Hello,

We supply canteens and snack bars, and need a counter-top electric food steamer for buns, dumplings and idli. We expect to sell 2,000 a year and want to buy it at 280 euros or less, with tooling spread over three years.

One batch is 72 buns, each 75 mm across and 70 mm tall when done, at least 5 mm apart: about 12 kg of food. The smallest dumplings are 30 mm across. Cooks must be able to take off part of a batch while the rest stays hot. A normal lift should stay under 8 kg, but somebody will lift the whole load at once, so it must stand that. They wear thin gloves and need 22 mm behind any handle that carries food.

Water is poured in by hand. It should boil within 25 minutes from 20 °C, and one filling should last three batches of 15 minutes. Between rushes the water should hold a chosen temperature within 5 K. If it boils dry it must switch off and stay off until somebody resets it. Staff should see at a glance that it has power and is heating. Supply is a 230 V, 16 A socket; EN 60335-2-42 applies.

It must drain within 10 minutes through a tap into a pan 100 mm tall standing on the counter. Our service vans carry taps with a G1/2 shank, so please use that thread. The tap should turn with 30 N and survive a 100 N shove on its lever.

Counter space is 700 mm wide and 620 mm deep, over everything but the cord. Keep it below 760 mm tall so that cooks can reach the top, and below 28 kg empty. Leave 50 mm underneath for wiping. It lives in steam, salt and detergent, and is wiped down daily.

Regards,
Purchasing, catering equipment

## Design

**Fitting 72 buns on the counter**

1. *Three levels of 24.* In straight rows, two levels of 36 need six rows, or 6 × 75 + 7 × 5 = 485 mm of floor depth. Cabinet, open tap and cord gland add about 175 mm, making 660 mm against 620. Eight columns by five rows need 645 mm of floor and about 740 mm overall, against 700. One level is larger still. A fourth level would raise the 683 mm height by 87 mm, to 770. Three levels fit.

2. *Loose trays on an open base.* A cabinet with a door loses its steam each time part of a batch comes out. Stacked trays lift off one at a time, and the lid goes back on the rest. Nothing is latched. A lid of about 2 kg over a 0.21 m² opening lifts at roughly 100 Pa, so no pressure builds up.

3. *Tray size.* The flat floor is about 525 × 380 mm, so six by four buns stand at least 10 and 15 mm apart. The pitch of 87 mm leaves 86 mm above the floor. The 192 holes of 15 mm open 17% of the floor and are half the width of the smallest dumpling. Rolling stretches the beads most round the corners. At a 20 mm radius that would be an estimated 31% on the lid and 46% on the trays, and 304 breaks at about 45%. So trays, lid and seat ring have 40 mm corner radii: 9 / 40 = 23%.

4. *A joint without a gasket.* Each tray has a tapered foot and a 45° shoulder, which centres itself on the rolled neck below. The foot enters 9 mm with 1.5 mm of play a side. All three trays are the same, so order doesn't matter and one set of tools makes 6,000 a year. A ring of 16 × 8 mm tube on the deck gives the lowest tray the same seat.

5. *Lifting everything at once.* Three trays at an estimated 2.65 kg, 12 kg of food and the lid come to about 22 kg, or 110 N on each of the lowest tray's two handles. I size them for 125 N. Each foot then carries 62.5 N × 26.5 mm = 1.66 N·m as twist in a 16 × 2 mm strip: 3T/(bt²) = 78 MPa in shear, against about 120 MPa at yield cold and 90 at 100 °C. A 1.5 mm strip would reach 138 MPa. The steel gets hot, and thin gloves may not cover that, so each tray handle has a silicone grip 2 mm thick, thinning to 1.6 mm over the strip's outer edges. It is moulded on: a ready sleeve, 36 mm round inside, would have to stretch by 83% to pass the feet, which are 66 mm round.

**Water, heat and the dry tank**

6. *3 kW in the water.* The filling is about 10.2 litres. Heating it by 80 K takes 10.2 × 4.19 × 80 = 3,420 kJ: 19 minutes at 3 kW before losses, but 28 at 2 kW. 3 kW draws 13 A. A heater bonded under the floor would have to follow its slopes, and would take the tank with it when it fails. A bought immersion heater unscrews. Its 1.4 m of heated 8 mm sheath carries about 8.5 W/cm².

7. *Tank depth.* Steam leaves at 3,000 / 2,257 = 1.33 g/s, or 4.8 kg an hour. The wall steps outward 70 mm above the floor to mark the filling. That puts 38 mm, some 5.4 litres, over the sheath: about 65 minutes of boiling. Another 50 mm up to the deck contains the bubbling.

8. *Drawn tank.* A folded tank would put welded corners in hot salty water. Drawing gives 50 mm corner radii and no seams there. The floor falls 6 mm to a sump, about 1° along its length.

9. *Two bulbs in two places.* The thermostat's bulb lies on the bridge that carries the heater, level with the sheath and 23 mm clear of it, in rising water. Below the heater it would read water that stays cold. The cut-out's bulb is strapped on top of the sheath, which falling water uncovers first. It trips at 135 °C and is reset by hand at the back. The cut-out and the thermostat's off position each break both poles, so either isolates the heater whichever way round the plug is in.

10. *Lamps.* Green lies across the thermostat's supply and goes out when the cut-out trips. Red lies across the heater.

**Draining into a pan**

11. *Bought G1/2 quarter-turn tap.* Its spout is about 122 mm above the counter. A rigid pipe to it would force tank and panel to agree exactly, so a short silicone hose takes up their errors. A strainer with 134 mm² of holes guards the 9 mm bore, which has 64 mm².

12. *The shove on the lever.* 100 N at up to 57 mm above the shank turns it with about 5.7 N·m. A back nut at 25 N·m clamps with 25 / (0.2 × 0.021) ≈ 6 kN, and friction under the front rose alone holds about 11 N·m. An 80 × 80 × 2 mm plate backs the 1 mm panel there.

**A cabinet at this price**

13. *Folded and welded.* A drawn cabinet would need its own large press tool. The price aim decides for laser-cut, folded 304 sheet on four 30 mm tubes, and keeps press tools for the tank, trays, lid and handles. Legs and feet hold the cover's screw heads 60 mm above the counter.

14. *Dry wiring.* Air enters through slots in the bottom cover, away from the terminals in plan, and leaves at the back behind the deck's turned-down edge. The fuse holder and cut-out have flatted bushes in matching holes: in round ones they could turn if their nuts loosened, and strain live wires. The earth stud is 304 and welded in, since a clinched one is 420, and rust there could break the earth.

**How each piece is made**

- Tray and lid, 0.8 mm 304: laser blank, draw, pierce, polish, then roll the edges. The beads are undercuts, so they must come after drawing.
- Tank, 1 mm 304: laser blank, draw, pierce, polish. It widens only upward, so it leaves the tool.
- Handle, 2 mm 304: stamped and formed at one thickness.
- Deck (1.2 mm) and panels (1 mm): laser, fold, weld. Holes stay clear of the bends.
- Heater support, bulb clip, strainer: laser and fold. Bottom cover and tap plate: flat laser parts.
- Legs: sawn tube. Drain pipe and seat ring: bent tube.
- Bezel (PA6), control knob (glass-filled PA6), lid knob (phenolic round a brass insert): moulded, with draft and cored sections.
- Bought: tap, hose and clamps, heater, thermostat, cut-out, lamps, fuse holder, terminal block, cord set, glands, seals, feet and their plugs, fasteners and small fittings, and the silicone grips, which a moulder puts round our primed handles.

**Order of assembly**

1. Weld support and drain pipe to the tank and test for leaks. Weld the tank flush into the deck, then add the seat ring, legs and panels, the back one with its earth stud welded in.
2. Drive in the leg plugs and screw in the feet.
3. Fit the capillary glands and clip down the thermostat's bulb. Fit the heater, then strap on the cut-out's bulb. Lay in the strainer.
4. Push the hose far up the pipe, fit tap, back nut and hose tail, draw the hose forward and clamp it.
5. Fit controls, lamps and cord; wire up, earth first; close the bottom.
6. Rivet the handles, with their grips moulded on, to the trays, screw the knob to the lid, and stack.
7. Test earth, insulation and boiling.

**Check against the brief**

- Batch of 72, 5 mm apart, 70 mm tall: met; about 10 mm apart at the closest, 86 mm of height.
- 30 mm dumplings: met; 15 mm holes.
- Part of a batch off at a time: met.
- Normal lift under 8 kg: about 6.7 kg by estimate; weigh a sample.
- Whole load lifted: handle met by calculation at 125 N; the riveted tray wall is to be tested.
- 22 mm behind the food handles: met; 23.3 mm behind the grip.
- Boil within 25 minutes: about 21 estimated with losses; to be tested.
- Three batches a filling: met by calculation; 65 minutes against 45.
- A full batch in 15 minutes: not shown. 3 kW gives 2,700 kJ in that time, before losses; the heat that 12 kg of food and the trays take up must be worked out, and a full load tried, before release.
- Temperature within 5 K: about 3 K estimated; to be tested.
- Dry shut-off with hand reset: provided; trip to be tested.
- Power and heating visible: met.
- 230 V, 16 A socket: met; 13 A.
- EN 60335-2-42: missed, since an overfilled tank can boil over and scald; the rest is to be tested.
- Drain within 10 minutes: about 4 estimated; to be tested.
- 100 mm pan: met; about 122 mm. G1/2: met.
- Tap turns with 30 N: rests on the bought tap; to be tested on a sample.
- 100 N shove: by calculation the mounting doesn't turn; bending of the panel and the tap's own stem are to be tested.
- 700 × 620 × 760 mm: met; 620 wide, 555 deep with the tap open, 683 tall.
- 28 kg: 24.6 kg estimated; to be weighed.
- 50 mm underneath: met; 60 mm, once the drip tray asked for below is slid out.
- Steam, salt and detergent: 304 for most of the wet metal, but the tap is chromed brass, and the terminal block's studs and the cover's clinch nuts are 420; all are to be tested with hot salt water and detergent before release.
- 280 euros: not costed; parts, labour and the tooling's share over 6,000 steamers in three years must be added up first. The folded cabinet, identical trays and bought tap serve it; the drawn tank works against it.

Weak spots: rolling stretches the beads of trays and lid round their corners, so the first of both must be checked there for splits. There is no overflow or level sensor, so filling relies on the cook and the step. Overfilled, it can boil over and scald: it needs an overflow above the step, clear of normal bubbling, led out below through a water trap into a loose drip tray. Its height and the sizes of pipe and tray are to be worked out and tried at full boil. The steel handles get hot, which grips and gloves together must cover; the grips are to be tested hot.

The model that follows still lacks the overflow with its trap and drip tray. We can't release the steamer until they are in.

design.py (build123d, millimetres) builds the pieces and their assembly, and ends with product, the parts list, where each made piece names the folder of its shop programs. Its other words: bodies: what moves as one, the first standing still; joins: how the copies of a body hold; joints: a tree, each at 0 in the pose drawn; holds_by: the pair that keeps a setting, or hand, or load; loose: taken away before the rest moves; cables: drawn only; order: each copy with the way it comes from, and how far; show: about six seconds of the product at work; carries: the load of its use; yearly: how many are made in a year; spec: the ratings, loads, sizes and flows of such a product; aside: pushed off its place meanwhile. Part 1 of 2:

FILE: design.py
"""Electric three-tray food steamer, 230 V 3 kW."""
from math import atan, cos, degrees, radians, sin, sqrt, tan

from build123d import *


# Cabinet
deck_w, deck_d, deck_z, deck_edge = 620, 470, 325, 23
body_w, body_d, body_z = 600, 450, 64
deck_t, panel_t, leg_wall = 1.2, 1, 1.2  # gauges
corner_gap = 0.2  # the deck's corners are welded here, and dressed with its edges
fit_gap = 0.3  # at each end of a panel that goes in between legs or other panels
body_h = deck_z - deck_t - body_z
corner_strip = 27  # each side panel wraps round both corners
flange = 22  # inward, at the top and bottom of each panel
leg, leg_r, leg_inset = 30, 2, 6
leg_x, leg_y = (body_w - leg) / 2 - leg_inset, (body_d - leg) / 2 - leg_inset
foot_d, foot_h = 30, 14
foot_thread, foot_stud, plug_flange, plug_l, plug_grip = 10, 25, 2, 18, 0.06  # levelling foot on an M10 stud, in a drive-in plug whose flange carries the leg
nut_inset, nut_hole, front_nut_x, side_nut_y = 13, 5.4, 150, 110  # M4 clinch nuts for the bottom cover
cover_inset, cover_hole, vent, vent_pitch, vents = 4, 5.5, (5, 70), (20, 240), (10, 2)  # air enters through the bottom cover, clear of the terminals
outlet_z, outlet_pitch, outlets = 311, 80, 6  # and leaves through the back, under the deck's edge

# Trays and lid; sections are measured outward from the tray's wall
tray_w, tray_d, tray_r, tray_pitch, trays, seat_z = 545, 400, 40, 87, 3, 341
pan_t, step_r = 0.8, 2  # gauge of the pans, and centre-line radius of their steps
rim_out, rim_h, lid_rim_out, lid_rim_h = 9, 6, 6, 5  # rolled beads
neck_in, neck_angle, curl_gap = 4, 60, 0.2  # behind its bead the wall is rolled inward; the next tray's 45 degree shoulder centres itself there
nest_depth, nest_play, nest_r, nest_taper = 9, 1.5, 3.6, 10  # the tapered foot that enters the tray below
steam_hole, steam_pitch, steam_holes = 15, (32, 30), (16, 12)  # floor 17% open
lid_h, lid_slope, lid_r, lid_flat, lid_crown = 37, 3.5, 12, 16, 14
lid_z = seat_z + trays * tray_pitch
lid_seat, lip_angle, lip_l = 7, 70, 5  # the lid's bead runs on as a flat seat and a tapered drip lip, 1.5 clear of the tray's neck
knob_d, knob_waist, knob_h = 55, 42, 30
insert_d, insert_l, knob_hole, lock_t = 10, 14, 6.6, 0.7  # moulded-in M6 bush and lock washer
handle_l, handle_h, handle_out, handle_r, handle_t, handle_z = 110, 16, 28.5, 12, 2, 56
flute_w, flute_depth = 12, 1.2
sleeve_t, sleeve_pinch = 2, 0.15  # silicone grip, moulded round the handle's bow, where it shrinks tight
tab_w, tab_h, tab_rise, rivet_d, rivet_hole, rivet_pitch = 22, 31, 1.5, 4, 4.2, 15
tab_y = handle_h / 2 + tab_rise - tab_h / 2
rivets = [(s * (handle_l / 2 + tab_w - 2 * rivet_d - 1), tab_y + k * rivet_pitch / 2) for s in (-1, 1) for k in (-1, 1)]

# Tank and heater
collar_w, collar_h, collar_wall = 2 * neck_in, seat_z - deck_z, 1
tank_w, tank_d, tank_r, tank_t, floor_z, floor_r, lip_r = 470, 310, 50, 1, 205, 15, 6
level_h, level_step = 70, 3  # a step in the wall marks 10 litres
tank_flange, weld_gap = 16, 0.2  # the flange lies flush in the deck's opening
dish_inset, dish_end, fall = 17, 56, 6  # the floor falls from all sides to the sump, 1 degree along its length
sump_d, sump_ledge, sump_depth = 45, 2.5, 6
strainer_d, strainer_flat, strainer_tab, strainer_hole, strainer_pitch = 42, 17, 12, 3, 5.5  # lifts out of the sump by its tab
heater_d, heater_z, heater_pitch, heater_bend = 8, 28, 60, 16  # 1.4 m of heated sheath, 9 W/cm2
bush_x, heater_far, heater_near, gland_x, gland_pitch = -185, 180, -130, -60, 36  # four passes between two bushes in the floor
bushes = [(bush_x, s * 1.5 * heater_pitch) for s in (-1, 1)]
glands = [(gland_x, s * gland_pitch / 2) for s in (-1, 1)]
bush_thread, gland_thread, seal_t, squeeze = 14, 10, 2, 0.4  # M14 x 1.5 and M10 x 1; each collar lands on the floor, and shuts its silicone washer in a recess
support_x, support_w, support_t, support_span, support_foot, tip_r = 60, 30, 2, 220, 18, 4  # bridge under the heater
bulb_d, bulb_l = 6, 80  # the cut-out's bulb lies on top of the sheath, the thermostat's on the bridge, in free water level with the heater
bulb_z = heater_z + (heater_d + bulb_d) / 2
clip_w, clip_l, clip_t, clip_r, clip_pitch, clip_grip, clip_hole = 20, 38, 0.8, 2, 24, 0.2, 4.5  # strap over bulb and sheath, on two M4 screws
p_clip_t, p_clip_reach = 0.6, 10

# Controls
dial_x, dial_z, bezel_d, bezel_h, dial_d, dial_base, dial_h, grip_w, grip_h = -186, 155, 66, 13, 40, 6.5, 17, 13, 28
dial_range, tick_step = (-180, 90), 30
shaft_d, shaft_flat, shaft_l, screw_pitch = 6, 4.6, 26, 28  # standard capillary thermostat: D shaft and two M4
spring_t, spring_l, spring_grip = 0.3, 12, 0.3  # split spring sleeve: its flat presses on the shaft, its barbs bite into the knob
gasket_d, gasket_t = 12, 1.2  # seals the shaft, squeezed between the thermostat and the bezel
lamp_x, lamp_z = 60, 162
lamp_thread, wall = 12, 2  # M12 x 1 shank of the lamps, and wall of the mouldings
cord_at, block_at, earth_at, cutout_at, block_pitch = (40, 100), (115, 130), (-20, 130), (200, 130), 44  # on the back
tag_t, earth_stack = 0.8, 6.5  # each earth tag has its own lock washer and nut
fuse_at, fuse_thread, fuse_depth = (160, 95), 12.7, 38  # holder for a 6.3 x 32 fuse, with a 1/2-24 bush
fuse_flat, cutout_flat, flat_play = 5.7, 4, 0.15  # flats on both bushes, from their axes, keep them from turning

# Drain tap, about the crossing of its two bores
tap_x, tap_z, tap_out, tap_turn = 160, 141.5, 50, 90
g12, g12_pitch, shank_l, shank_hole = 20.955, 1.814, 23, 21.5  # shank, back nut and hose tail: G1/2 pipe thread to ISO 228
bowl_d, ring_d, ring_z, ring_top, neck_d, spout_d, spout_z, barrel_d, rose_d = 22, 26, 11, 21, 15.5, 18.5, -19, 17, 27
bonnet_d, bonnet_af, hex_z, bonnet_top = 23, 18, 22, 30.5
lever_z, lever_hub, lever_w, lever_reach, lever_rise = 31, 15, 14.5, 30, 17
way_d, port_d, plug_d, plug_h, plug_play, stem_d, stem_flat, stem_top = 10, 9, 16, 16, 0.05, 8, 2.5, 41
plate_w, plate_t, tap_lock_t = 80, 2, 1.4  # doubler behind the panel, and lock washer under the back nut
tail_grip, tail_nut, tail_barb, tail_bore = 10, 15, 24, 12
pipe_d, pipe_wall, pipe_r, pipe_hole = 16, 1, 27, 16.3
hose_d, hose_l, hose_lap, band_w = 22, 90, 22, 9  # the hose takes up the errors between tank and panel
tail_y = shank_l - tail_grip - body_d / 2
hose_y = tail_y + tail_nut + 1
pipe_end, sump_z = hose_y + hose_l - hose_lap, floor_z - fall - sump_depth

UP, DOWN = (Align.CENTER, Align.CENTER, Align.MIN), (Align.CENTER, Align.CENTER, Align.MAX)


def both_ways(half):
    """A symmetric section from its right half."""
    return [*[(-x, z) for x, z in half[::-1]], *half]


def strip(points, radius, t, *onward):
    """Section of sheet along a centre line with rounded corners, which runs on by straight lengths and (radius, angle) curls."""
    at, way = Vector(points[-1]), (Vector(points[-1]) - Vector(points[-2])).normalized()
    with BuildSketch() as section:
        with BuildLine():
            FilletPolyline(*points, radius=radius)
            for move in onward:
                run = JernArc(at, way, *move) if isinstance(move, tuple) else Line(at, at + move * way)
                at, way = run @ 1, run % 1
        trace(line_width=t)
    return section.sketch


def folded(points, t, length, plane, inner=None, corner=0):
    """Sheet folded at an inner radius of one thickness, or inner, centred on the plane of its section; corner rounds its tips."""
    section = strip(points, (inner or t) + t / 2, t)
    with BuildPart() as sheet:
        with BuildSketch(plane):
            add(section)
        extrude(amount=length / 2, both=True)
        if corner:
            fillet(sheet.edges().group_by(SortBy.LENGTH)[0], corner)
    return sheet.part


def hoop(section, w=tray_w, d=tray_d, r=tray_r):
    """A section carried round a rounded rectangle."""
    with BuildSketch() as plan:
        RectangleRounded(w, d, r)
    outline = plan.wire()
    with BuildPart() as ring:
        with BuildSketch(Plane(outline @ 0, x_dir=(outline % 0).cross(Vector(0, 0, 1)), z_dir=-(outline % 0))):
            add(section)
        sweep(path=outline)
    return ring.part


def pan(section, start, t, w=tray_w, d=tray_d, r=tray_r, holes=()):
    """A hoop with a flat floor inside the start of its section."""
    inset, z = start
    with BuildSketch() as floor:
        RectangleRounded(w + 2 * inset, d + 2 * inset, r + inset)
    with BuildPart() as shell:
        add(hoop(section, w, d, r))
        extrude(Pos(0, 0, z - t / 2) * Face(floor.wire(), holes), t, (0, 0, 1), clean=False)
    return shell.part


def turned(points, radius=0, axis=Axis.Z):
    """An outline of (radius, height) points revolved; radius rounds its corners."""
    with BuildPart() as body:
        with BuildSketch(Plane.XZ if axis == Axis.Z else Plane.XY):
            with BuildLine():
                FilletPolyline(*points, radius=radius, close=True) if radius else Polyline(*points, close=True)
            make_face()
        revolve(axis=axis)
    return body.part


# ---- Cabinet ----

def channel(width, depth, t):
    """Centre line of a sheet with its face on z = 0 and both edges turned down."""
    return both_ways([((width - t) / 2, -t / 2), ((width - t) / 2, -depth)])


opening = (tank_w + 2 * (tank_flange + weld_gap), tank_d + 2 * (tank_flange + weld_gap), tank_r + tank_flange + weld_gap)


def make_deck():
    t, zone = deck_t, 2 * deck_t
    with BuildPart() as deck:
        add(folded(channel(deck_w, deck_edge, t), t, deck_d - 2 * zone, Plane.XZ))
        add(folded(channel(deck_d, deck_edge, t), t, deck_w - 2 * zone, Plane.YZ))
        with Locations((0, 0, -zone)):  # the edges run on to close the corners
            with GridLocations(0, deck_d - t, 1, 2):
                Box(deck_w, t, deck_edge - zone, align=DOWN)
            with GridLocations(deck_w - t, 0, 2, 1):
                Box(t, deck_d - 2 * (t + corner_gap), deck_edge - zone, align=DOWN)
        with BuildSketch():
            RectangleRounded(*opening)
        extrude(amount=-t, mode=Mode.SUBTRACT)
    return deck.part


def panel(width, edge, leg_at, nut_at, holes=()):
    """A cabinet wall with its face on z = 0: edge is its section in plan; the flanges are notched round the legs."""
    t, h = panel_t, (body_h - panel_t) / 2
    with BuildPart() as sheet:
        add(folded(edge, t, body_h - 4 * t, Plane.XZ))
        add(folded(channel(body_h, flange, t), t, width - 4 * t, Plane.YZ))
        with Locations((0, 0, -leg_inset)), GridLocations(2 * (leg_at - fit_gap) + leg, body_h - t, 2, 2):
            Box(2 * leg, t, flange, align=DOWN, mode=Mode.SUBTRACT)
        with Locations(*[(s * nut_at, -h, -nut_inset) for s in (-1, 1)]):
            Cylinder(nut_hole / 2, t, rotation=(90, 0, 0), mode=Mode.SUBTRACT)
        for x, z, d in holes:
            with Locations((x, z - body_z - body_h / 2)):
                Hole(d / 2, t)
    return sheet.part


front_w = body_w - 2 * (corner_strip + fit_gap)
front_edge = channel(front_w, leg_inset, panel_t)
side_edge = both_ways([((body_d - panel_t) / 2, -panel_t / 2), ((body_d - panel_t) / 2, panel_t / 2 - corner_strip), (body_d / 2 - leg_inset, panel_t / 2 - corner_strip)])
dial_screws = [(dial_x + s * screw_pitch / 2, dial_z) for s in (-1, 1)]
block_studs = [(block_at[0] + s * block_pitch / 2, block_at[1]) for s in (-1, 1)]
front_holes = [(dial_x, dial_z, gasket_d + 1.5), *[(*at, 4.5) for at in dial_screws], *[(s * lamp_x, lamp_z, lamp_thread + 0.4) for s in (-1, 1)], (tap_x, tap_z, shank_hole)]
back_holes = [(*cord_at, 16.4), (*earth_at, 5), *[(*at, 4) for at in block_studs]]


def make_side_panel():
    return panel(body_d, side_edge, leg_y, side_nut_y)


def make_front_panel():
    return panel(front_w, front_edge, leg_x, front_nut_x, front_holes)


def air_outlets():
    with BuildSketch() as slots:
        with Locations((0, outlet_z - body_z - body_h / 2)), GridLocations(outlet_pitch, 0, outlets, 1):
            SlotOverall(vent[1], vent[0])
    return slots.sketch


def make_back_panel():
    with BuildPart() as back:
        add(panel(front_w, front_edge, leg_x, front_nut_x, back_holes))
        extrude(air_outlets(), -panel_t, mode=Mode.SUBTRACT)
        for (x, z), d, flat in ((fuse_at, fuse_thread, fuse_flat), (cutout_at, 10, cutout_flat)):  # flatted holes
            extrude(Pos(x, z - body_z - body_h / 2) * d_shaft(d + 2 * flat_play, flat + flat_play), panel_t, both=True, mode=Mode.SUBTRACT)
    return back.part


cover_screws = [(s * front_nut_x, k * (body_d / 2 - nut_inset)) for k in (-1, 1) for s in (-1, 1)] + [(s * (body_w / 2 - nut_inset), k * side_nut_y) for s in (-1, 1) for k in (-1, 1)]


def make_bottom_cover():
    with BuildPart() as cover:
        with BuildSketch() as blank:
            Rectangle(body_w - 2 * cover_inset, body_d - 2 * cover_inset)
            with GridLocations(2 * leg_x + leg - 2, 2 * leg_y + leg - 2, 2, 2):
                Rectangle(2 * leg, 2 * leg, mode=Mode.SUBTRACT)
            fillet(blank.vertices(), 2)
            with GridLocations(*vent_pitch, *vents):
                SlotOverall(vent[1], vent[0], rotation=90, mode=Mode.SUBTRACT)
            with Locations(*cover_screws):
                Circle(cover_hole / 2, mode=Mode.SUBTRACT)
        extrude(amount=panel_t)
    return cover.part


leg_l = deck_z - deck_t - foot_h - plug_flange


def make_leg():
    with BuildPart() as tube:
        with BuildSketch():
            RectangleRounded(leg, leg, leg_r)
            offset(amount=-leg_wall, mode=Mode.SUBTRACT)
        extrude(amount=leg_l)
    return tube.part


def make_tap_plate():
    with BuildPart() as plate:
        with BuildSketch():
            RectangleRounded(plate_w, plate_w, tip_r)
            Circle(shank_hole / 2, mode=Mode.SUBTRACT)
        extrude(amount=plate_t)
    return plate.part


def make_collar():
    with BuildSketch() as section:
        with Locations((0, deck_z + collar_h / 2)):
            RectangleRounded(collar_w, collar_h, rim_h / 2)
        offset(amount=-collar_wall, mode=Mode.SUBTRACT)
    return hoop(section.sketch)


# ---- Tank ----

dish_w, dish_d = tank_w - 2 * dish_inset, tank_d - 2 * dish_inset
slope_x, slope_y = fall / (tap_x + (dish_w - dish_end) / 2), fall / ((dish_d - dish_end) / 2)
on_floor = lambda x, y: Pos(x, y, floor_z - slope_x * (x + dish_w / 2)) * Rot(0, degrees(atan(slope_x)), 0)
bush_seats, gland_seats = [on_floor(*at) for at in bushes], [on_floor(*at) for at in glands]
floor_holes = [*[(at, bush_thread + 0.4) for at in bush_seats], *[(at, gland_thread + 0.4) for at in gland_seats], (Pos(tap_x, 0, sump_z), pipe_hole)]


def tank_shell(flange):
    """A plain drawn bowl with a level step, a dished floor and a sump."""
    t, low, level, top, r = tank_t, floor_z - tank_t / 2, floor_z + level_h, deck_z - tank_t / 2, sump_d / 2
    start = (-dish_inset - 3, low)
    bowl = strip([start, (t / 2, low), (t / 2, level), (t / 2 + level_step, level + 2 * level_step), (t / 2 + level_step, top), (flange, top)], [floor_r, lip_r, lip_r, lip_r], t)
    sump = strip([(r + 4, 0), (r + 1.5, 0), (r, -sump_ledge), (r - 5, -sump_ledge), (r - 10, -sump_depth), (0, -sump_depth)], 1.5 * t, t)
    with BuildPart() as dish:
        with BuildSketch(Plane.XY.offset(floor_z)):
            RectangleRounded(dish_w, dish_d, tank_r - dish_inset)
        with BuildSketch(Plane((tap_x, 0, floor_z - fall))):
            RectangleRounded(dish_end, dish_end, r + 4)
        loft(ruled=True)
    with BuildPart() as well:
        with BuildSketch(Plane.XZ):
            add(sump)
        revolve()
    with BuildPart() as tank:
        add(pan(bowl, start, t, tank_w, tank_d, tank_r))
        with Locations((0, 0, -t)):
            add(dish.part)
        add(dish.part, mode=Mode.SUBTRACT)
        with Locations((tap_x, 0, low - fall)):
            Cylinder(r + 4, t, mode=Mode.SUBTRACT)
            add(well.part)
    return tank.part


def make_tank():
    with BuildPart() as tank:
        add(tank_shell(tank_flange))
        for place, d in floor_holes:
            with Locations(place.position):
                Cylinder(d / 2, 4 * tank_t, mode=Mode.SUBTRACT)
    return tank.part


strainer_line = [(0, tank_t / 2), (strainer_flat + 1.5 * tank_t, tank_t / 2), (strainer_flat + 1.5 * tank_t, strainer_tab)]


def strainer_disc():
    with BuildSketch() as disc:
        Circle(strainer_d / 2)
        split(bisect_by=Plane.YZ.offset(strainer_flat), keep=Keep.BOTTOM)
        for ring, count in ((0, 1), (1, 6), (2, 12)):
            with PolarLocations(ring * strainer_pitch, count):
                Circle(strainer_hole / 2, mode=Mode.SUBTRACT)
    return disc.sketch


def make_strainer():
    with BuildPart() as strainer:
        extrude(strainer_disc(), tank_t)
        add(folded([(strainer_flat - 1, tank_t / 2), *strainer_line[1:]], tank_t, strainer_tab, Plane.XZ))
    return strainer.part


support_top = heater_z - (heater_d + support_t) / 2
on_slope = lambda y: (y, support_t / 2 * sqrt(1 + slope_y ** 2) - slope_y * (dish_d / 2 - y))
support_line = both_ways([(support_span / 2, support_top), on_slope(support_span / 2), on_slope(support_span / 2 + support_foot)])
support_holes = [-p_clip_reach, *[(heater_pitch + s * clip_pitch) / 2 for s in (-1, 1)]]


def make_heater_support():
    with BuildPart() as support:
        add(folded(support_line, support_t, support_w, Plane.XZ, corner=tip_r))
        with Locations(*[(x, 0) for x in support_holes]):
            Hole(clip_hole / 2)
    return support.part


# The strap's crown and legs are bent closer than bulb and sheath, so that it grips when screwed down; heights are from the sheath's axis.
clip_lean = (heater_d - bulb_d) / (heater_d + bulb_d)
on_leg = lambda z: (((heater_d + clip_t) / 2 - clip_grip - clip_lean * z) / sqrt(1 - clip_lean ** 2), z)
clip_foot = (clip_t - heater_d) / 2
clip_line = both_ways([on_leg((heater_d + clip_t) / 2 + bulb_d - clip_grip), on_leg(clip_foot), (clip_l / 2, clip_foot)])


def make_bulb_clip():
    with BuildPart() as clip:
        add(folded(clip_line, clip_t, clip_w, Plane.XZ, clip_r, tip_r))
        with GridLocations(clip_pitch, 0, 2, 1):
            Hole(clip_hole / 2)
    return clip.part


def make_drain_pipe():
    with BuildPart() as pipe:
        with BuildLine(Plane.YZ):
            FilletPolyline((0, sump_z), (0, tap_z), (pipe_end, tap_z), radius=pipe_r)
        with BuildSketch(Plane((0, 0, sump_z))):
            Circle(pipe_d / 2)
            Circle(pipe_d / 2 - pipe_wall, mode=Mode.SUBTRACT)
        sweep()
    return pipe.part


# ---- Trays and lid ----

bead_r, neck_x = (rim_h - pan_t) / 2, rim_h / 2 - neck_in
on_shoulder = lambda x: (x, x - neck_x - rim_h / 2 + sqrt(2) * (rim_h + pan_t) / 2)
foot_x, floor_mid = -neck_in - nest_play - pan_t / 2, pan_t / 2 - nest_depth
tray_foot = [(foot_x - 2 * nest_r, floor_mid), (foot_x - (on_shoulder(foot_x)[1] - floor_mid) * tan(radians(nest_taper)), floor_mid), on_shoulder(foot_x), on_shoulder(-pan_t / 2)]
foot_radii = [nest_r, step_r, step_r]
steam_grid = GridLocations(*steam_pitch, *steam_holes).local_locations


def tray_section():
    """Floor, foot, shoulder and upright wall; then the neck, and the bead, curled back to the wall."""
    a, flat = radians(neck_angle), rim_out - rim_h / 2 - neck_x
    x, z = neck_x - bead_r * cos(a), tray_pitch - rim_h / 2 - bead_r * sin(a)
    return strip([*tray_foot, (-pan_t / 2, z + (x + pan_t / 2) / tan(a)), (x, z)], [*foot_radii, step_r], pan_t,
                 (bead_r, -90 - neck_angle), flat, (bead_r, -180), rim_out - rim_h / 2 - curl_gap)


def pierced_tray(section):
    with BuildPart() as tray:
        add(pan(section, tray_foot[0], pan_t, holes=[at * Wire.make_circle(steam_hole / 2) for at in steam_grid]), clean=False)
        with BuildSketch(Plane.YZ):
            with Locations(*[(x, handle_z + y) for x, y in rivets]):
                Circle(rivet_hole / 2)
        extrude(amount=tray_w / 2, both=True, clean=False, mode=Mode.SUBTRACT)
    return tray.part


def make_tray():
    return pierced_tray(tray_section())


lid_wall = [(-lid_flat - 2, lid_h - pan_t / 2), (-lid_slope - pan_t / 2, lid_h - pan_t / 2), (-pan_t / 2, lid_rim_h - pan_t / 2)]
lid_top = lid_h + lid_crown


def lid_section():
    """The wall runs out into the bead, which is folded under as the seat and ends in the drip lip."""
    return strip([*lid_wall, (lid_rim_out - lid_rim_h / 2, lid_wall[-1][1])], [lid_r, step_r], pan_t, ((lid_rim_h - pan_t) / 2, -180), lid_seat, (step_r, lip_angle), lip_l)


def lid_shell(section):
    """The crown stiffens the top."""
    w, d = tray_w - 2 * lid_flat - 6, tray_d - 2 * lid_flat - 6
    with BuildPart() as crown:
        for cw, cd, r, rise in ((w, d, tray_r - lid_flat - 3, 0), (0.8 * w, 0.8 * d, 35, 0.15), (0.58 * w, 0.6 * d, 55, 0.5), (0.36 * w, 0.4 * d, 55, 0.84), (knob_d + 10, knob_d + 10, knob_d / 2 + 2, 1)):
            with BuildSketch(Plane.XY.offset(lid_h + rise * lid_crown)):
                RectangleRounded(cw, cd, r)
        loft()
    with BuildPart() as lid:
        add(pan(section, lid_wall[0], pan_t))
        add(crown.part)
        with Locations((0, 0, -pan_t)):
            add(crown.part, mode=Mode.SUBTRACT)
    return lid.part


def make_lid():
    with BuildPart() as lid:
        add(lid_shell(lid_section()))
        Hole(knob_hole / 2)
    return lid.part

def make_lid_knob():
    r, waist, h = knob_d / 2, knob_waist / 2, knob_h
    with BuildPart() as knob:
        with BuildSketch(Plane.XZ):
            with BuildLine():
                Polyline((0, h - 1), (r - 8, h - 1), (r - 6.5, h), (r - 4, h))
                RadiusArc((r - 4, h), (r, h - 4), 4)
                RadiusArc((r, h - 4), (r - 2, h - 7.5), 4)
                RadiusArc((r - 2, h - 7.5), (waist, 10), -17)
                Line((waist, 10), (waist, 4.5))
                RadiusArc((waist, 4.5), (waist + 2, 2.5), -2)
                Polyline((waist + 2, 2.5), (r, 1.5), (r, 0), (waist - 4, 0), (waist - 4.5, h - 6), (insert_d / 2 + 4.5, h - 6), (insert_d / 2 + 4, 0), (0, 0), (0, h - 1))
            make_face()
        revolve()
        add(make_knob_insert(0), mode=Mode.SUBTRACT)
    return knob.part


def make_knob_insert(thread=6):
    with BuildPart() as insert:
        with BuildSketch():
            RegularPolygon(insert_d / 2, 6)
        extrude(amount=insert_l)
        with Locations((0, 0, insert_l / 2)):
            add(make_washer(insert_d - 2, insert_d + 2, 2), mode=Mode.SUBTRACT)
        if thread:
            Cylinder(thread / 2, insert_l - 2, align=UP, mode=Mode.SUBTRACT)
    return insert.part

def handle_section(t, width):
    """The fluted section of the bow; the flute is sunk toward the tray."""
    with BuildSketch() as fluted:
        with BuildLine():
            for u in (-t / 2, t / 2):
                Line((u, -width / 2), (u, -flute_w / 2))
                Spline((u, -flute_w / 2), (u - flute_depth, 0), (u, flute_w / 2), tangents=[(-0.2, 1), (0.2, 1)])
                Line((u, flute_w / 2), (u, width / 2))
            for v in (-width / 2, width / 2):
                Line((-t / 2, v), (t / 2, v))
        make_face()
    return fluted.sketch


def handle_strap(width, foot):
    """The fluted bow on its two feet; the flute runs out above each foot."""
    t, x, top, start, full = handle_t, (handle_l - handle_t) / 2, handle_out - handle_t / 2, 3 * handle_t, 7 * handle_t
    fluted = handle_section(t, width)
    with BuildSketch() as plain:
        with BuildLine():
            Polyline(*[(s * t / 2, s * v / 2) for s in (-1, 1) for v in (-width, -flute_w, flute_w, width)], close=True)
        make_face()
    with BuildPart() as strap:
        with BuildLine(Plane.XZ) as path:
            FilletPolyline((x, full), (x, top), (0, top), radius=handle_r - t / 2)
        sweep(Pos(x, 0, full) * fluted, path.wire())
        loft([Pos(x, 0, start) * plain.sketch, Pos(x, 0, full) * fluted])
        add(extrude(Plane.XZ * strip([(x, start), (x, t / 2), (handle_l / 2 + foot, t / 2)], 2 * t, t), width / 2, both=True, mode=Mode.PRIVATE))
        mirror(about=Plane.YZ)
    return strap.part


def make_handle():
    with BuildPart() as handle:
        add(handle_strap(handle_h, tab_w / 2))
        with BuildSketch():
            with Locations(*[(s * (handle_l / 2 + (tab_w + 4) / 2), tab_y) for s in (-1, 1)]):
                RectangleRounded(tab_w - 4, tab_h, 4)
        extrude(amount=handle_t)
        with Locations(*rivets):
            Hole(rivet_hole / 2)
    return handle.part


def make_grip():
    """A silicone sleeve moulded round the bow; its bore shrinks a little tight and fills the flute."""
    x, top, end = (handle_l - handle_t) / 2, handle_out - handle_t / 2, 7.5 * handle_t
    with BuildPart() as grip:
        with BuildLine(Plane.XZ):
            FilletPolyline((x, end), (x, top), (0, top), radius=handle_r - handle_t / 2)
        with BuildSketch(Plane((x, 0, end))):
            with Locations((-flute_depth / 2, 0)):
                RectangleRounded(handle_t + flute_depth + 2 * sleeve_t, handle_h + 2 * sleeve_t, 1.5 * sleeve_t)
            add(handle_section(handle_t - 2 * sleeve_pinch, handle_h - 2 * sleeve_pinch), mode=Mode.SUBTRACT)
        sweep()
        mirror(about=Plane.YZ)
    return grip.part


# ---- Controls ----

def make_bezel():
    r, well, h = bezel_d / 2, dial_d / 2 + 0.5, bezel_h
    with BuildPart() as bezel:
        add(turned([(shaft_d / 2 + 0.5, 0), (shaft_d / 2 + 0.5, wall), (well, wall), (well + 0.3, h - 1), (r - 5.8, h - 1), (r - 5, h), (r - 0.5, h), (r, 0), (r - wall, 0),
                    (r - wall - 0.4, h - wall), (r - 4.4, h - wall), (r - 5.2, h - 1 - wall), (well + wall + 0.3, h - 1 - wall), (well + wall, 0)], [0, 0, 0.8, 0.8, 0, 0, 3, 0, 0, 1, 0, 0, 0.6, 0]))
        with GridLocations(screw_pitch, 0, 2, 1):
            Hole(2.25)
        with BuildSketch(Plane.XY.offset(h - 1)):  # the ticks of the scale, long at the quarters
            for angle in range(dial_range[0], dial_range[1] + 1, tick_step):
                with PolarLocations(well + 3.6, 1, 90 - angle):
                    Rectangle(*((4.4, 1.6) if angle % 90 == 0 else (3, 1)))
        extrude(amount=-0.4, mode=Mode.SUBTRACT)
    return bezel.part


def d_shaft(d, flat):
    """Section of a shaft with one flat, which lies that far from the axis toward +x."""
    with BuildSketch() as section:
        Circle(d / 2)
        split(bisect_by=Plane.YZ.offset(flat), keep=Keep.BOTTOM)
    return section.sketch


def make_control_knob():
    r, base, bore, flat = dial_d / 2, dial_base, shaft_d + 2 * spring_t, shaft_flat - shaft_d / 2 + spring_t

    def form(less):
        """Skirt and arched grip, smaller all round by less."""
        with BuildPart() as grip:
            add(turned([(0, base), (r - 0.3 - less, base), (r - 1.5 - less, grip_h - 3 - less), (r / 2, grip_h - less), (0, grip_h - less)], [0, 0, 3 - less, 15, 0]))
            with BuildSketch(Plane.XY.offset(base)):
                Rectangle(grip_w + 1 - 2 * less, 2 * dial_d)
            extrude(amount=grip_h, taper=2, mode=Mode.INTERSECT)
            fillet([e for e in grip.edges() if abs(e.center().X) > grip_w / 2 - 1 - less and e.center().Z > base + 1], 1.5 - less / 2)
            add(turned([(0, base), (r - less, base), (r - 0.3 - less, dial_h - less), (0, dial_h - less)], [0, 0, 2.2 - 0.8 * less, 0]))
        return grip.part

    with BuildPart() as knob:
        add(form(0))
        add(form(wall), mode=Mode.SUBTRACT)
        with BuildSketch(Plane.XY.offset(3)):  # boss
            add(d_shaft(bore + 2.8, flat + 1.4), rotation=90)
        extrude(amount=grip_h - 4, taper=-1)
        with BuildSketch():  # straight seat of the spring sleeve
            add(d_shaft(bore, flat), rotation=90)
        extrude(amount=shaft_l, mode=Mode.SUBTRACT)
        with BuildSketch():  # the drafted mouth runs out half-way up the sleeve
            add(d_shaft(bore + 0.72, flat + 0.36), rotation=90)
        extrude(amount=shaft_l - spring_l / 2, taper=1, mode=Mode.SUBTRACT)
        with BuildSketch(Plane.XY.offset(grip_h - 2.6)):  # pointer
            with Locations((0, r - 7)):
                SlotOverall(4, 1.6, rotation=90)
        extrude(amount=3, taper=-3, mode=Mode.SUBTRACT)
    return knob.part


# ---- Drain tap: a bought quarter-turn unit; its seats, stem seal and stops are left out

def make_tap_body():
    bowl = [(0, spout_z - 1), (spout_d / 2, spout_z + 1), (spout_d / 2, -14), (neck_d / 2, -11.5), (bowl_d / 2, -8), (bowl_d / 2, ring_z - 1), (ring_d / 2, ring_z), (ring_d / 2, ring_top - 1.5), (ring_d / 2 - 1.5, ring_top), (0, ring_top)]
    barrel = [(0, 0), (barrel_d / 2, 0), (barrel_d / 2, tap_out - 12.5), (barrel_d / 2 + 1.5, tap_out - 11.5), (barrel_d / 2 + 1.5, tap_out - 8.5), (rose_d / 2 - 0.5, tap_out - 7), (rose_d / 2 - 0.5, tap_out - 3),
              (rose_d / 2, tap_out - 3), (rose_d / 2, tap_out), (g12 / 2, tap_out), (g12 / 2, tap_out + shank_l), (0, tap_out + shank_l)]
    with BuildPart() as bonnet:
        with BuildSketch(Plane.XY.offset(hex_z)):
            RegularPolygon(bonnet_af / 2, 6, major_radius=False)
        extrude(amount=bonnet_top - hex_z)
        add(turned([(0, hex_z), (bonnet_d / 2, hex_z), (bonnet_d / 2, bonnet_top - 3), (bonnet_d / 2 - 3, bonnet_top), (0, bonnet_top)]), mode=Mode.INTERSECT)
        with Locations((0, 0, ring_top)):
            add(make_pin(bonnet_d, hex_z - ring_top))
    with BuildPart() as body:
        add(turned(bowl, [0, 1.5, 2, 1, 4, 0, 0.8, 1, 0, 0]))
        add(turned(barrel, [0, 0, 1, 1, 1, 1.5, 0, 0, 0, 0, 0, 0], Axis.Y))
        add(bonnet.part)
        Hole(stem_d / 2 + plug_play)
        Cylinder(plug_d / 2 + plug_play, plug_h + 2 * plug_play, mode=Mode.SUBTRACT)
        Cylinder(way_d / 2, tap_out, align=DOWN, mode=Mode.SUBTRACT)
        with BuildSketch(Plane.ZX):
            Circle(way_d / 2)
        extrude(amount=tap_out + shank_l, mode=Mode.SUBTRACT)
    return body.part


def make_tap_plug():
    """A hollow plug, whose side port meets the inlet after a quarter turn."""
    with BuildPart() as plug:
        add(turned([(way_d / 2, -plug_h / 2), (plug_d / 2, -plug_h / 2), (plug_d / 2, plug_h / 2), (stem_d / 2, plug_h / 2), (stem_d / 2, lever_z), (0, lever_z), (0, way_d / 2 + 1), (way_d / 2, way_d / 2 + 1)]))
        with BuildSketch(Plane.YZ):
            Circle(port_d / 2)
        extrude(amount=plug_d, mode=Mode.SUBTRACT)
        with BuildSketch(Plane.XY.offset(lever_z)):
            add(d_shaft(stem_d, stem_flat))
        extrude(amount=stem_top - lever_z)
    return plug.part


def make_tap_lever():
    hub, rise = lever_hub / 2, tan(radians(lever_rise))
    with BuildPart() as lever:
        with BuildSketch(Plane.XZ):
            with BuildLine():
                FilletPolyline((-hub, 0), (hub, 0), (hub, 14), (-lever_reach, 14 + (hub + lever_reach) * rise), (2 - lever_reach, 6 + (lever_reach - hub) * rise), (-hub, 6),
                               radius=[0, 0, 7, 3, 3, 3], close=True)
            make_face()
        extrude(amount=lever_w / 2, both=True, taper=1.5)
        fillet([e for f in lever.faces().filter_by(Plane.XZ) for e in f.edges() if e.center().Z > 1], 2.5)
        with BuildSketch():
            add(d_shaft(stem_d, stem_flat))
        extrude(amount=stem_top - lever_z, mode=Mode.SUBTRACT)
    return lever.part



def make_washer(bore, d, t):
    return turned([(bore / 2, 0), (d / 2, 0), (d / 2, t), (bore / 2, t)])


def make_nut(d, af, h):
    with BuildPart() as nut:
        with BuildSketch():
            RegularPolygon(af / 2, 6, major_radius=False)
            Circle(d / 2, mode=Mode.SUBTRACT)
        extrude(amount=h)
    return nut.part


def make_screw(d, length, head_h):
    with BuildPart() as screw:
        add(turned([(0, -length), (d / 2, -length), (d / 2, 0), (d, 0), (d, head_h), (0, head_h)], [0, 0, 0, 0, head_h / 2, 0]))
        with Locations((0, 0, head_h)), PolarLocations(0, 2, 0, 180):
            Box(d, d / 5, head_h, mode=Mode.SUBTRACT)
    return screw.part


def make_rivet():
    grip = handle_t + pan_t
    with BuildPart() as rivet:
        with BuildSketch(Plane.XZ):
            with BuildLine():
                RadiusArc((0, 2.4), (3.5, 0), 3.75)
                Polyline((3.5, 0), (rivet_d / 2, 0), (rivet_d / 2, -grip), (3.5, -grip))
                RadiusArc((3.5, -grip), (0, -grip - 2.4), 3.75)
                Line((0, -grip - 2.4), (0, 2.4))
            make_face()
        revolve()
    return rivet.part


def make_pin(d, length):
    return turned([(0, 0), (d / 2, 0), (d / 2, length), (0, length)])


def make_clinch_nut():
    return turned([(2, -0.9), (nut_hole / 2, -0.9), (nut_hole / 2, 0), (3.95, 0), (3.95, 2), (2, 2)])


def make_foot():
    r = foot_d / 2
    return turned([(0, 0), (r - 0.5, 0), (r, foot_h), (foot_thread / 2, foot_h), (foot_thread / 2, foot_h + foot_stud), (0, foot_h + foot_stud)], [0, 2.5, 0, 0, 0, 0])


def make_leg_plug():
    with BuildPart() as plug:
        with BuildSketch():
            RectangleRounded(leg, leg, leg_r)
        extrude(amount=plug_flange)
        with BuildSketch():
            RectangleRounded(leg - 2 * leg_wall + plug_grip, leg - 2 * leg_wall + plug_grip, 2 * leg_r)
        extrude(amount=plug_l)
        Hole(foot_thread / 2)
    return plug.part


seat_h, bush_end, bead_end, terminal_z = seal_t - squeeze, -16, -29, -40


def make_hose_tail():
    r, seat, bore = pipe_d / 2, tail_grip + seat_h, tail_bore / 2
    with BuildPart() as tail:
        add(make_nut(g12, 25, tail_nut))
        add(turned([(bore, seat), (g12 / 2, seat), (g12 / 2, tail_nut), (r, tail_nut), (r, tail_nut + tail_barb - 8), (r + 0.5, tail_nut + tail_barb - 8), (r - 0.5, tail_nut + tail_barb), (bore, tail_nut + tail_barb)]))
    return tail.part


def make_hose_clamp():
    r = hose_d / 2 - squeeze
    with BuildPart() as clamp:
        add(make_washer(2 * r, 2 * r + 1.4, band_w))
        with Locations((0, -r - 4.5, band_w / 2)):  # worm housing and screw
            Box(14, 8, band_w)
            Cylinder(3.5, 13, rotation=(0, 90, 0), align=UP)
    return clamp.part


def make_p_clip():
    with BuildPart() as clip:
        with BuildSketch(Plane.XZ):
            with Locations((0, bulb_d / 2 + p_clip_t)):
                Circle(bulb_d / 2 + p_clip_t)
            Rectangle(p_clip_reach + 6, 2 * p_clip_t, align=(Align.MAX, Align.MIN))
            with Locations((0, bulb_d / 2 + p_clip_t)):
                Circle(bulb_d / 2, mode=Mode.SUBTRACT)
        extrude(amount=6, both=True)
        with Locations((-p_clip_reach, 0)):
            Hole(clip_hole / 2)
    return clip.part


def sealing_collar(d, recess, thread, top):
    """Outline of a collar whose rim lands on the floor outside the washer's recess."""
    return [(d / 2, top), (d / 2, 0), (recess / 2, 0), (recess / 2, seat_h), (thread / 2, seat_h)]


def make_heater():
    p, r = heater_pitch, heater_d / 2
    first, last = bush_seats
    x = (first * Pos(0, 0, heater_z)).position.X
    plan = [(x, -1.5 * p), (heater_far, -1.5 * p), (heater_far, -p / 2), (heater_near, -p / 2), (heater_near, p / 2), (heater_far, p / 2), (heater_far, 1.5 * p), (x, 1.5 * p)]
    with BuildPart() as heater:
        with BuildLine():
            FilletPolyline(first.position, *[(*at, floor_z + heater_z) for at in plan], last.position, radius=[heater_bend, *[p / 2 - 1] * 6, heater_bend])
        with BuildSketch(Plane(first)):
            Circle(r)
        sweep()
        with Locations(first, last):  # collar, threaded bush, ceramic bead and M4 terminal
            add(turned([(0, 5), *sealing_collar(27, 23, bush_thread, 5), (bush_thread / 2, bush_end), (r, bush_end), (r, bead_end), (2, bead_end), (2, terminal_z), (0, terminal_z)]))
    return heater.part


def make_terminal_boot():
    r, top, end = heater_d / 2 - 0.3, bush_end - 1, terminal_z - 10
    return turned([(r, top), (r + 1.5, top), (r + 1.5, end + 3), (3, end), (1.5, end), (1.5, end + 1.5), (r, end + 4)])


def make_capillary_gland():
    with BuildPart() as gland:
        add(turned([(0, 13), (4, 13), (4, 4), *sealing_collar(21, 17.5, gland_thread, 4), (gland_thread / 2, -11), (0, -11)]))
        with Locations((0, 0, 4)):
            add(make_nut(6, 13, 6))
    return gland.part


def control_case(width, height, depth):
    """A two-pole switch case behind the panel, with four 6.3 mm tabs."""
    with BuildPart() as case:
        with Locations((0, 0, -panel_t)):
            Box(width, height, depth, align=DOWN)
        with Locations((0, 0, -panel_t - depth)), GridLocations(tab_pitch, tab_pitch, 2, 2):
            Box(0.8, 6.3, 9, align=DOWN)
    return case.part


case_depth, tab_pitch = 30, 20


def make_thermostat():
    with BuildPart() as thermostat:
        add(control_case(40, 44, case_depth))
        Hole(shaft_d / 2 + 0.05, 12)
        with GridLocations(screw_pitch, 0, 2, 1):
            Hole(2, 9)
    return thermostat.part


def make_thermostat_shaft():
    with BuildPart() as shaft:
        with Locations((0, 0, 2)):
            Cylinder(shaft_d / 2, 13.9, align=DOWN)
        with BuildSketch():
            add(d_shaft(shaft_d, shaft_flat - shaft_d / 2), rotation=90)
        extrude(amount=shaft_l)
    return shaft.part


def make_knob_spring():
    with BuildPart() as spring:
        with BuildSketch():
            add(d_shaft(shaft_d + 2 * spring_t, shaft_flat - shaft_d / 2 + spring_t), rotation=90)
            add(d_shaft(shaft_d, shaft_flat - shaft_d / 2 - spring_grip), rotation=90, mode=Mode.SUBTRACT)
            Rectangle(0.5, shaft_d, align=(Align.CENTER, Align.MIN), mode=Mode.SUBTRACT)
        extrude(amount=spring_l)
        with BuildSketch(Plane.XZ):
            r = shaft_d / 2 + spring_t
            Polygon((r - 0.1, 2), (r + spring_grip, 2), (r - 0.1, 4), align=None)
            mirror(about=Plane.YZ)
        extrude(amount=0.6, both=True)
    return spring.part


def make_cutout():
    with BuildPart() as cutout:
        add(control_case(34, 40, case_depth))
        add(turned([(0, -panel_t), (5, -panel_t), (5, 11), (2.5, 11), (2.5, 15), (0, 15)]))  # bush and reset button
        with Locations((cutout_flat, 0, -panel_t)):
            Box(5, 10, panel_t + 11, align=(Align.MIN, Align.CENTER, Align.MIN), mode=Mode.SUBTRACT)
    return cutout.part


def make_reset_cap():
    return turned([(5, 0), (7.5, 0), (7.5, 14), (0, 14), (0, 12), (5, 12)], [0, 0, 2, 0, 0, 0])


def make_lamp():
    with BuildPart() as lamp:
        add(turned([(0, 9.5), (7, 8.5), (7.8, 3.5), (9.5, 3), (9.5, 0), (lamp_thread / 2, 0), (lamp_thread / 2, -12), (5, -12), (5, -28), (0, -28)], [0, 1.5, 0, 1, 0, 0, 0, 0, 0, 0]))
        with Locations((0, 0, -28)), GridLocations(7, 0, 2, 1):
            Box(0.8, 4.8, 8, align=DOWN)
    return lamp.part


def make_fuse_holder():
    with BuildPart() as holder:
        add(turned([(0, 14), (7, 14), (7, 2.5), (8.5, 2.5), (8.5, 0), (fuse_thread / 2, 0), (fuse_thread / 2, -10), (5.6, -10), (5.6, -fuse_depth), (0, -fuse_depth)], [0, 1.5, 0, 0, 0, 0, 0, 0, 0, 0]))
        with Locations((fuse_flat, 0, 0)):
            Box(5, fuse_thread, 10, align=(Align.MIN, Align.CENTER, Align.MAX), mode=Mode.SUBTRACT)
        with Locations((0, 0, -fuse_depth)), GridLocations(8, 0, 2, 1):
            Box(0.8, 6.3, 8, align=DOWN)
    return holder.part


def make_terminal_block():
    with BuildPart() as block:
        Box(block_pitch + 12, 20, 4, align=UP)
        Box(30, 24, 20, align=UP)
        with GridLocations(block_pitch, 0, 2, 1):
            Hole(2.25)
        with Locations((0, 0, 11)), GridLocations(14, 20, 2, 2):
            Cylinder(2.5, 4, rotation=(90, 0, 0), mode=Mode.SUBTRACT)
    return block.part


def make_earth_tag(bore=5.3, d=10):
    with BuildPart() as tag:
        add(make_washer(bore, d, tag_t))
        with Locations((0, -d / 2 - 6, 0)):
            Box(5, 14, tag_t, align=UP)
        with Locations((0, -d / 2 - 9, 2.5)):
            Cylinder(2.2, 8, rotation=(90, 0, 0))
    return tag.part


def make_cord_gland():
    with BuildPart() as gland:
        add(turned([(4.5, -8), (8, -8), (8, 0), (7.6, 0), (7.6, 5.5), (10.6, 5.5), (10.6, 19), (7.6, 25), (4.5, 25)]))
        add(make_nut(9, 19, 3.5))
    return gland.part


def make_mains_plug():
    with BuildPart() as plug:
        add(turned([(0, 0), (6, 0), (8, 18), (18.5, 28), (18.5, 52), (0, 52)]))
        with Locations((0, 0, 52)), GridLocations(19, 0, 2, 1):
            Cylinder(2.4, 19, align=UP)
    return plug.part


# ---- Places ----

FLIP, TURN = Rot(180, 0, 0), Rot(0, 0, 180)
FRONT = Location(Plane.XZ.offset(body_d / 2))
BACK = TURN * FRONT
INSIDE = Pos(0, 0, -panel_t) * FLIP
MID = Pos(0, body_z + body_h / 2)
UNDER = Pos(0, 0, -tank_t) * FLIP
BRIDGE = Pos(support_x, 0, floor_z) * Rot(0, 0, 90)
STRAP, P_CLIP = BRIDGE * Pos(heater_pitch / 2, 0, heater_z), BRIDGE * Pos(0, 0, support_top + support_t / 2)
DIAL, TAP, LID = FRONT * Pos(dial_x, dial_z), Pos(tap_x, -body_d / 2 - tap_out, tap_z), Pos(0, 0, lid_z)
SHANK, EARTH = FRONT * Pos(tap_x, tap_z) * INSIDE, BACK * Pos(earth_at) * INSIDE
drain_at = lambda y: Pos(tap_x, y, tap_z) * Rot(-90, 0, 0) * TURN
plug_at = (120, body_d / 2 + 170, 18.5)
corners = [(s * leg_x, k * leg_y) for k in (-1, 1) for s in (-1, 1)]
levels = [Pos(0, 0, seat_z + i * tray_pitch) for i in range(trays)]
handles = [level * Rot(0, 0, a) * Location(Plane.YZ.offset(tray_w / 2)) * Pos(0, handle_z) for level in levels for a in (0, 180)]
bush_nuts = [bush_seats[0] * UNDER, bush_seats[1] * UNDER * Pos(0, 0, tag_t)]
HEATER_TAG = bush_seats[1] * UNDER * Rot(0, 0, 90)
earth_tags = [EARTH * TURN, EARTH * Pos(0, 0, earth_stack) * Rot(0, 0, 90)]
bulb_ends = [Vector(support_x - bulb_l / 2, 0, floor_z + support_top + (support_t + bulb_d) / 2 + p_clip_t), Vector(support_x - bulb_l / 2, heater_pitch / 2, floor_z + bulb_z)]
clip_screws = [(x, support_top + support_t / 2 + over) for x, over in zip(support_holes, (2 * p_clip_t, clip_t, clip_t))]
lamps = [FRONT * Pos(s * lamp_x, lamp_z) for s in (-1, 1)]

if __name__ == "__main__":
    side, post, leg_plug, foot = make_side_panel(), make_leg(), make_leg_plug(), make_foot()
    tray, handle, grip, rivet = make_tray(), make_handle(), make_grip(), make_rivet()
    lamp, m10_nut, m4_nut = make_lamp(), make_nut(10, 16, 5), make_nut(4, 7, 3.2)
    assembly = Compound(children=[
        Pos(0, 0, deck_z) * make_deck(),  # Deck-1
        make_tank(),  # Tank-1
        make_collar(),  # Collar-1
        *[Pos(*at, foot_h + plug_flange) * post for at in corners],  # Leg
        *[Pos(*at, foot_h) * leg_plug for at in corners],  # Leg plug
        *[Pos(at) * foot for at in corners],  # Foot
        *[Rot(0, 0, a) * Location(Plane.YZ.offset(body_w / 2)) * MID * side for a in (180, 0)],  # Side panel
        FRONT * MID * make_front_panel(),  # Front panel-1
        BACK * MID * make_back_panel(),  # Back panel-1
        *[Pos(*at, body_z + panel_t) * make_clinch_nut() for at in cover_screws],  # Clinch nut
        Pos(0, 0, body_z - panel_t) * make_bottom_cover(),  # Bottom cover-1
        *[Pos(*at, body_z - panel_t) * FLIP * make_screw(4, 6, 3.1) for at in cover_screws],  # Cover screw
        Pos(tap_x, 0) * make_drain_pipe(),  # Drain pipe-1
        Pos(tap_x, 0, floor_z - fall - sump_ledge) * make_strainer(),  # Strainer-1

        BRIDGE * make_heater_support(),  # Heater support-1
        make_heater(),  # Heater-1
        *[at * make_washer(bush_thread, 20, seal_t) for at in bush_seats],  # Heater seal
        HEATER_TAG * make_earth_tag(14.5, 24),  # Heater earth tag-1
        *[at * make_washer(15, 24, 1) for at in bush_nuts],  # Heater washer
        *[at * Pos(0, 0, 1) * make_nut(bush_thread, 21, 7) for at in bush_nuts],  # Heater nut
        *[at * make_terminal_boot() for at in bush_seats],  # Terminal boot
        *[at * make_capillary_gland() for at in gland_seats],  # Capillary gland
        *[at * make_washer(gland_thread, 15, seal_t) for at in gland_seats],  # Gland seal
        *[at * UNDER * m10_nut for at in gland_seats],  # Gland nut
        *[Pos(at) * Rot(0, 90, 0) * make_pin(bulb_d, bulb_l) for at in bulb_ends],  # Sensing bulb
        STRAP * make_bulb_clip(),  # Bulb clip-1
        P_CLIP * make_p_clip(),  # P-clip-1
        *[BRIDGE * Pos(x, 0, z) * make_screw(4, 10, 3.1) for x, z in clip_screws],  # Clip screw
        *[BRIDGE * Pos(x, 0, support_top - support_t / 2) * FLIP * m4_nut for x in support_holes],  # Clip nut
        DIAL * make_thermostat(),  # Thermostat-1
        DIAL * make_thermostat_shaft(),  # Thermostat shaft-1
        DIAL * Pos(0, 0, -panel_t) * make_washer(shaft_d - 0.4, gasket_d, gasket_t),  # Shaft gasket-1
        DIAL * make_bezel(),  # Bezel-1
        *[FRONT * Pos(*at, wall) * make_screw(4, 8, 3.1) for at in dial_screws],  # Bezel screw
        DIAL * make_control_knob(),  # Control knob-1
        DIAL * Pos(0, 0, shaft_l - spring_l) * make_knob_spring(),  # Knob spring-1
        lamps[0] * lamp,  # Red lamp-1
        lamps[1] * lamp,  # Green lamp-1
        *[at * INSIDE * make_nut(lamp_thread, 18, 6) for at in lamps],  # Lamp nut
        BACK * Pos(cutout_at) * make_cutout(),  # Cut-out-1
        BACK * Pos(cutout_at) * m10_nut,  # Cut-out nut-1
        BACK * Pos(*cutout_at, 5) * make_reset_cap(),  # Reset cap-1
        BACK * Pos(fuse_at) * make_fuse_holder(),  # Fuse holder-1
        BACK * Pos(fuse_at) * INSIDE * make_nut(fuse_thread, 17.5, 3),  # Fuse nut-1
        *[BACK * Pos(at) * FLIP * make_pin(4, 10) for at in block_studs],  # Block stud
        BACK * Pos(block_at) * INSIDE * make_terminal_block(),  # Terminal block-1

        *[BACK * Pos(at) * INSIDE * Pos(0, 0, 4) * m4_nut for at in block_studs],  # Block nut
        BACK * Pos(earth_at) * FLIP * make_pin(5, 16),  # Earth stud-1
        *[at * make_earth_tag() for at in earth_tags],  # Earth tag
        *[at * Pos(0, 0, tag_t) * make_washer(5.3, 10, 1) for at in earth_tags],  # Earth washer
        *[at * Pos(0, 0, tag_t + 1) * make_nut(5, 8, 4.7) for at in earth_tags],  # Earth nut
        BACK * Pos(cord_at) * make_cord_gland(),  # Cord gland-1
        BACK * Pos(cord_at) * INSIDE * make_nut(16, 22, 5),  # Cord gland nut-1
        Pos(plug_at) * Rot(0, 90, 0) * make_mains_plug(),  # Mains plug-1
        TAP * make_tap_body(),  # Tap body-1
        TAP * make_tap_plug(),  # Tap plug-1
        TAP * Pos(0, 0, lever_z) * make_tap_lever(),  # Tap lever-1
        SHANK * make_tap_plate(),  # Tap plate-1
        SHANK * Pos(0, 0, plate_t) * make_washer(21, 33, tap_lock_t),  # Tap washer-1
        SHANK * Pos(0, 0, plate_t + tap_lock_t) * make_nut(g12, 30, 6),  # Tap nut-1
        drain_at(tail_y + tail_grip - squeeze) * make_washer(tail_bore, 18.5, seal_t),  # Tap gasket-1
        drain_at(tail_y) * make_hose_tail(),  # Hose tail-1
        drain_at(hose_y) * make_washer(pipe_d - 0.5, hose_d, hose_l),  # Drain hose-1
        *[drain_at(y) * make_hose_clamp() for y in (hose_y + 4, hose_y + hose_l - 4 - band_w)],  # Hose clamp
        *[level * tray for level in levels],  # Tray
        *[at * handle for at in handles],  # Handle
        *[at * grip for at in handles],  # Grip
        *[at * Pos(*hole, handle_t) * rivet for at in handles for hole in rivets],  # Rivet
        LID * make_lid(),  # Lid-1
        LID * Pos(0, 0, lid_top) * make_lid_knob(),  # Lid knob-1
        LID * Pos(0, 0, lid_top) * make_knob_insert(),  # Knob insert-1
        LID * Pos(0, 0, lid_top - pan_t) * FLIP * make_washer(6.4, 11, lock_t),  # Knob washer-1
        LID * Pos(0, 0, lid_top - pan_t - lock_t) * FLIP * make_screw(6, 12, 4.6),  # Knob screw-1
    ])


def lead(d, colour, *points):
    """A wire through (place, direction) pairs."""
    return {"d": d, "finish": colour, "through": [["frame", list(at), list(way)] for at, way in points]}


X, Y, Z = Vector(1, 0, 0), Vector(0, 1, 0), Vector(0, 0, 1)
spot = lambda place, *at: (place * Pos(*at)).position
tab_z = -panel_t - case_depth - 9
poles = lambda place: (spot(place, s * tab_pitch / 2, k * tab_pitch / 2, tab_z) for k in (-1, 1) for s in (-1, 1))
stat_live_in, stat_neutral_in, stat_live_out, stat_neutral_out = poles(DIAL)
trip_live_in, trip_live_out, trip_neutral_in, trip_neutral_out = poles(BACK * Pos(cutout_at))
fuse_in, fuse_out = (spot(BACK * Pos(fuse_at), s * 4, 0, -fuse_depth - 8) for s in (-1, 1))
red_live, red_neutral, green_live, green_neutral = (spot(at, s * 3.5, 0, -36) for at in lamps for s in (-1, 1))
heater_neutral, heater_live = (spot(at, 0, 0, terminal_z) for at in bush_seats)
neutral_in, neutral_out, live_in, live_out = (spot(BACK * Pos(block_at) * INSIDE, s * 7, k * 8, 11) for s in (-1, 1) for k in (1, -1))
earth, bond = (spot(at, 0, -18, 2.5) for at in earth_tags)
heater_earth, cord_end = spot(HEATER_TAG, 0, -25, 2.5), spot(BACK, *cord_at, -30)
cables = [
    # Cord and its three cores; live through the fuse; both poles through cut-out and thermostat to the heater; the sheath's own earth lead
    # The cord is 1.5 m of 3 x 1.5 mm2 and is drawn short; the wires' insulated crimped ends and the heater's terminal nuts are left off
    lead(9, "black rubber", (plug_at, -X), ((20, body_d / 2 + 140, 5), -X - Y), (spot(BACK, *cord_at, 30), -Y), (cord_end, -Y)),
    lead(3, "brown rubber", (cord_end, -Y), ((-90, 185, 95), -X), (live_in, Z)),
    lead(3, "blue rubber", (cord_end, -Y), ((-80, 190, 100), -X), (neutral_in, Z)),
    lead(3, "green rubber", (cord_end, -Y), ((0, 170, 85), X), ((20, 215, 90), Z), (earth, Z)),
    lead(3, "green rubber", (bond, -X), ((-40, 170, 140), -Y), ((-120, 95, 175), -X), (heater_earth, -X)),
    lead(3, "brown rubber", (live_out, Z), ((-125, 185, 160), -Y), ((-140, 145, 120), -Z), (fuse_in, Y)),
    lead(3, "brown rubber", (fuse_out, -Y), ((-178, 155, 105), Z - X), (trip_live_in, Y)),
    lead(3, "blue rubber", (neutral_out, Z), ((-112, 190, 168), -Y), ((-160, 155, 150), -X), (trip_neutral_in, Y)),
    lead(3, "brown rubber", (trip_live_out, -Y), ((-225, 0, 115), -Y), (stat_live_in, -Y)),
    lead(3, "blue rubber", (trip_neutral_out, -Y), ((-218, 0, 120), -Y), (stat_neutral_in, -Y)),
    lead(3, "brown rubber", (stat_live_out, Y), ((-210, -90, 140), Y), ((-195, 60, 125), Y), (heater_live - 15 * Z, Z), (heater_live, Z)),
    lead(3, "blue rubber", (stat_neutral_out, Y), ((-182, -115, 130), Y), (heater_neutral - 15 * Z, Z), (heater_neutral, Z)),
    # The red lamp lies across the heater; the green one across the thermostat's supply, so that it goes out when the cut-out trips
    lead(2, "brown rubber", (stat_live_out, Y), ((-130, -150, 165), X), (red_live, -Y)),
    lead(2, "blue rubber", (stat_neutral_out, Y), ((-115, -143, 160), X), (red_neutral, -Y)),
    lead(2, "brown rubber", (stat_live_in, Y), ((-60, -135, 145), X), (green_live, -Y)),
    lead(2, "blue rubber", (stat_neutral_in, Y), ((-55, -128, 140), X), (green_neutral, -Y)),
    # Capillaries from each control to its gland, and on from the gland to the bulb
    lead(1.2, "stainless steel", (spot(DIAL, 0, 18, -panel_t - case_depth), Y), ((-110, -100, 178), X + Y), (spot(gland_seats[0], 0, 0, -11), Z)),
    lead(1.2, "stainless steel", (spot(BACK * Pos(cutout_at), 0, 18, -panel_t - case_depth), -Y), ((-100, 120, 165), X - Y), (spot(gland_seats[1], 0, 0, -11), Z)),
    *[lead(1.2, "stainless steel", (spot(at, 0, 0, 13), Z), (end - 30 * X + 2 * Z, X), (end, X)) for at, end in zip(gland_seats, bulb_ends)],
]
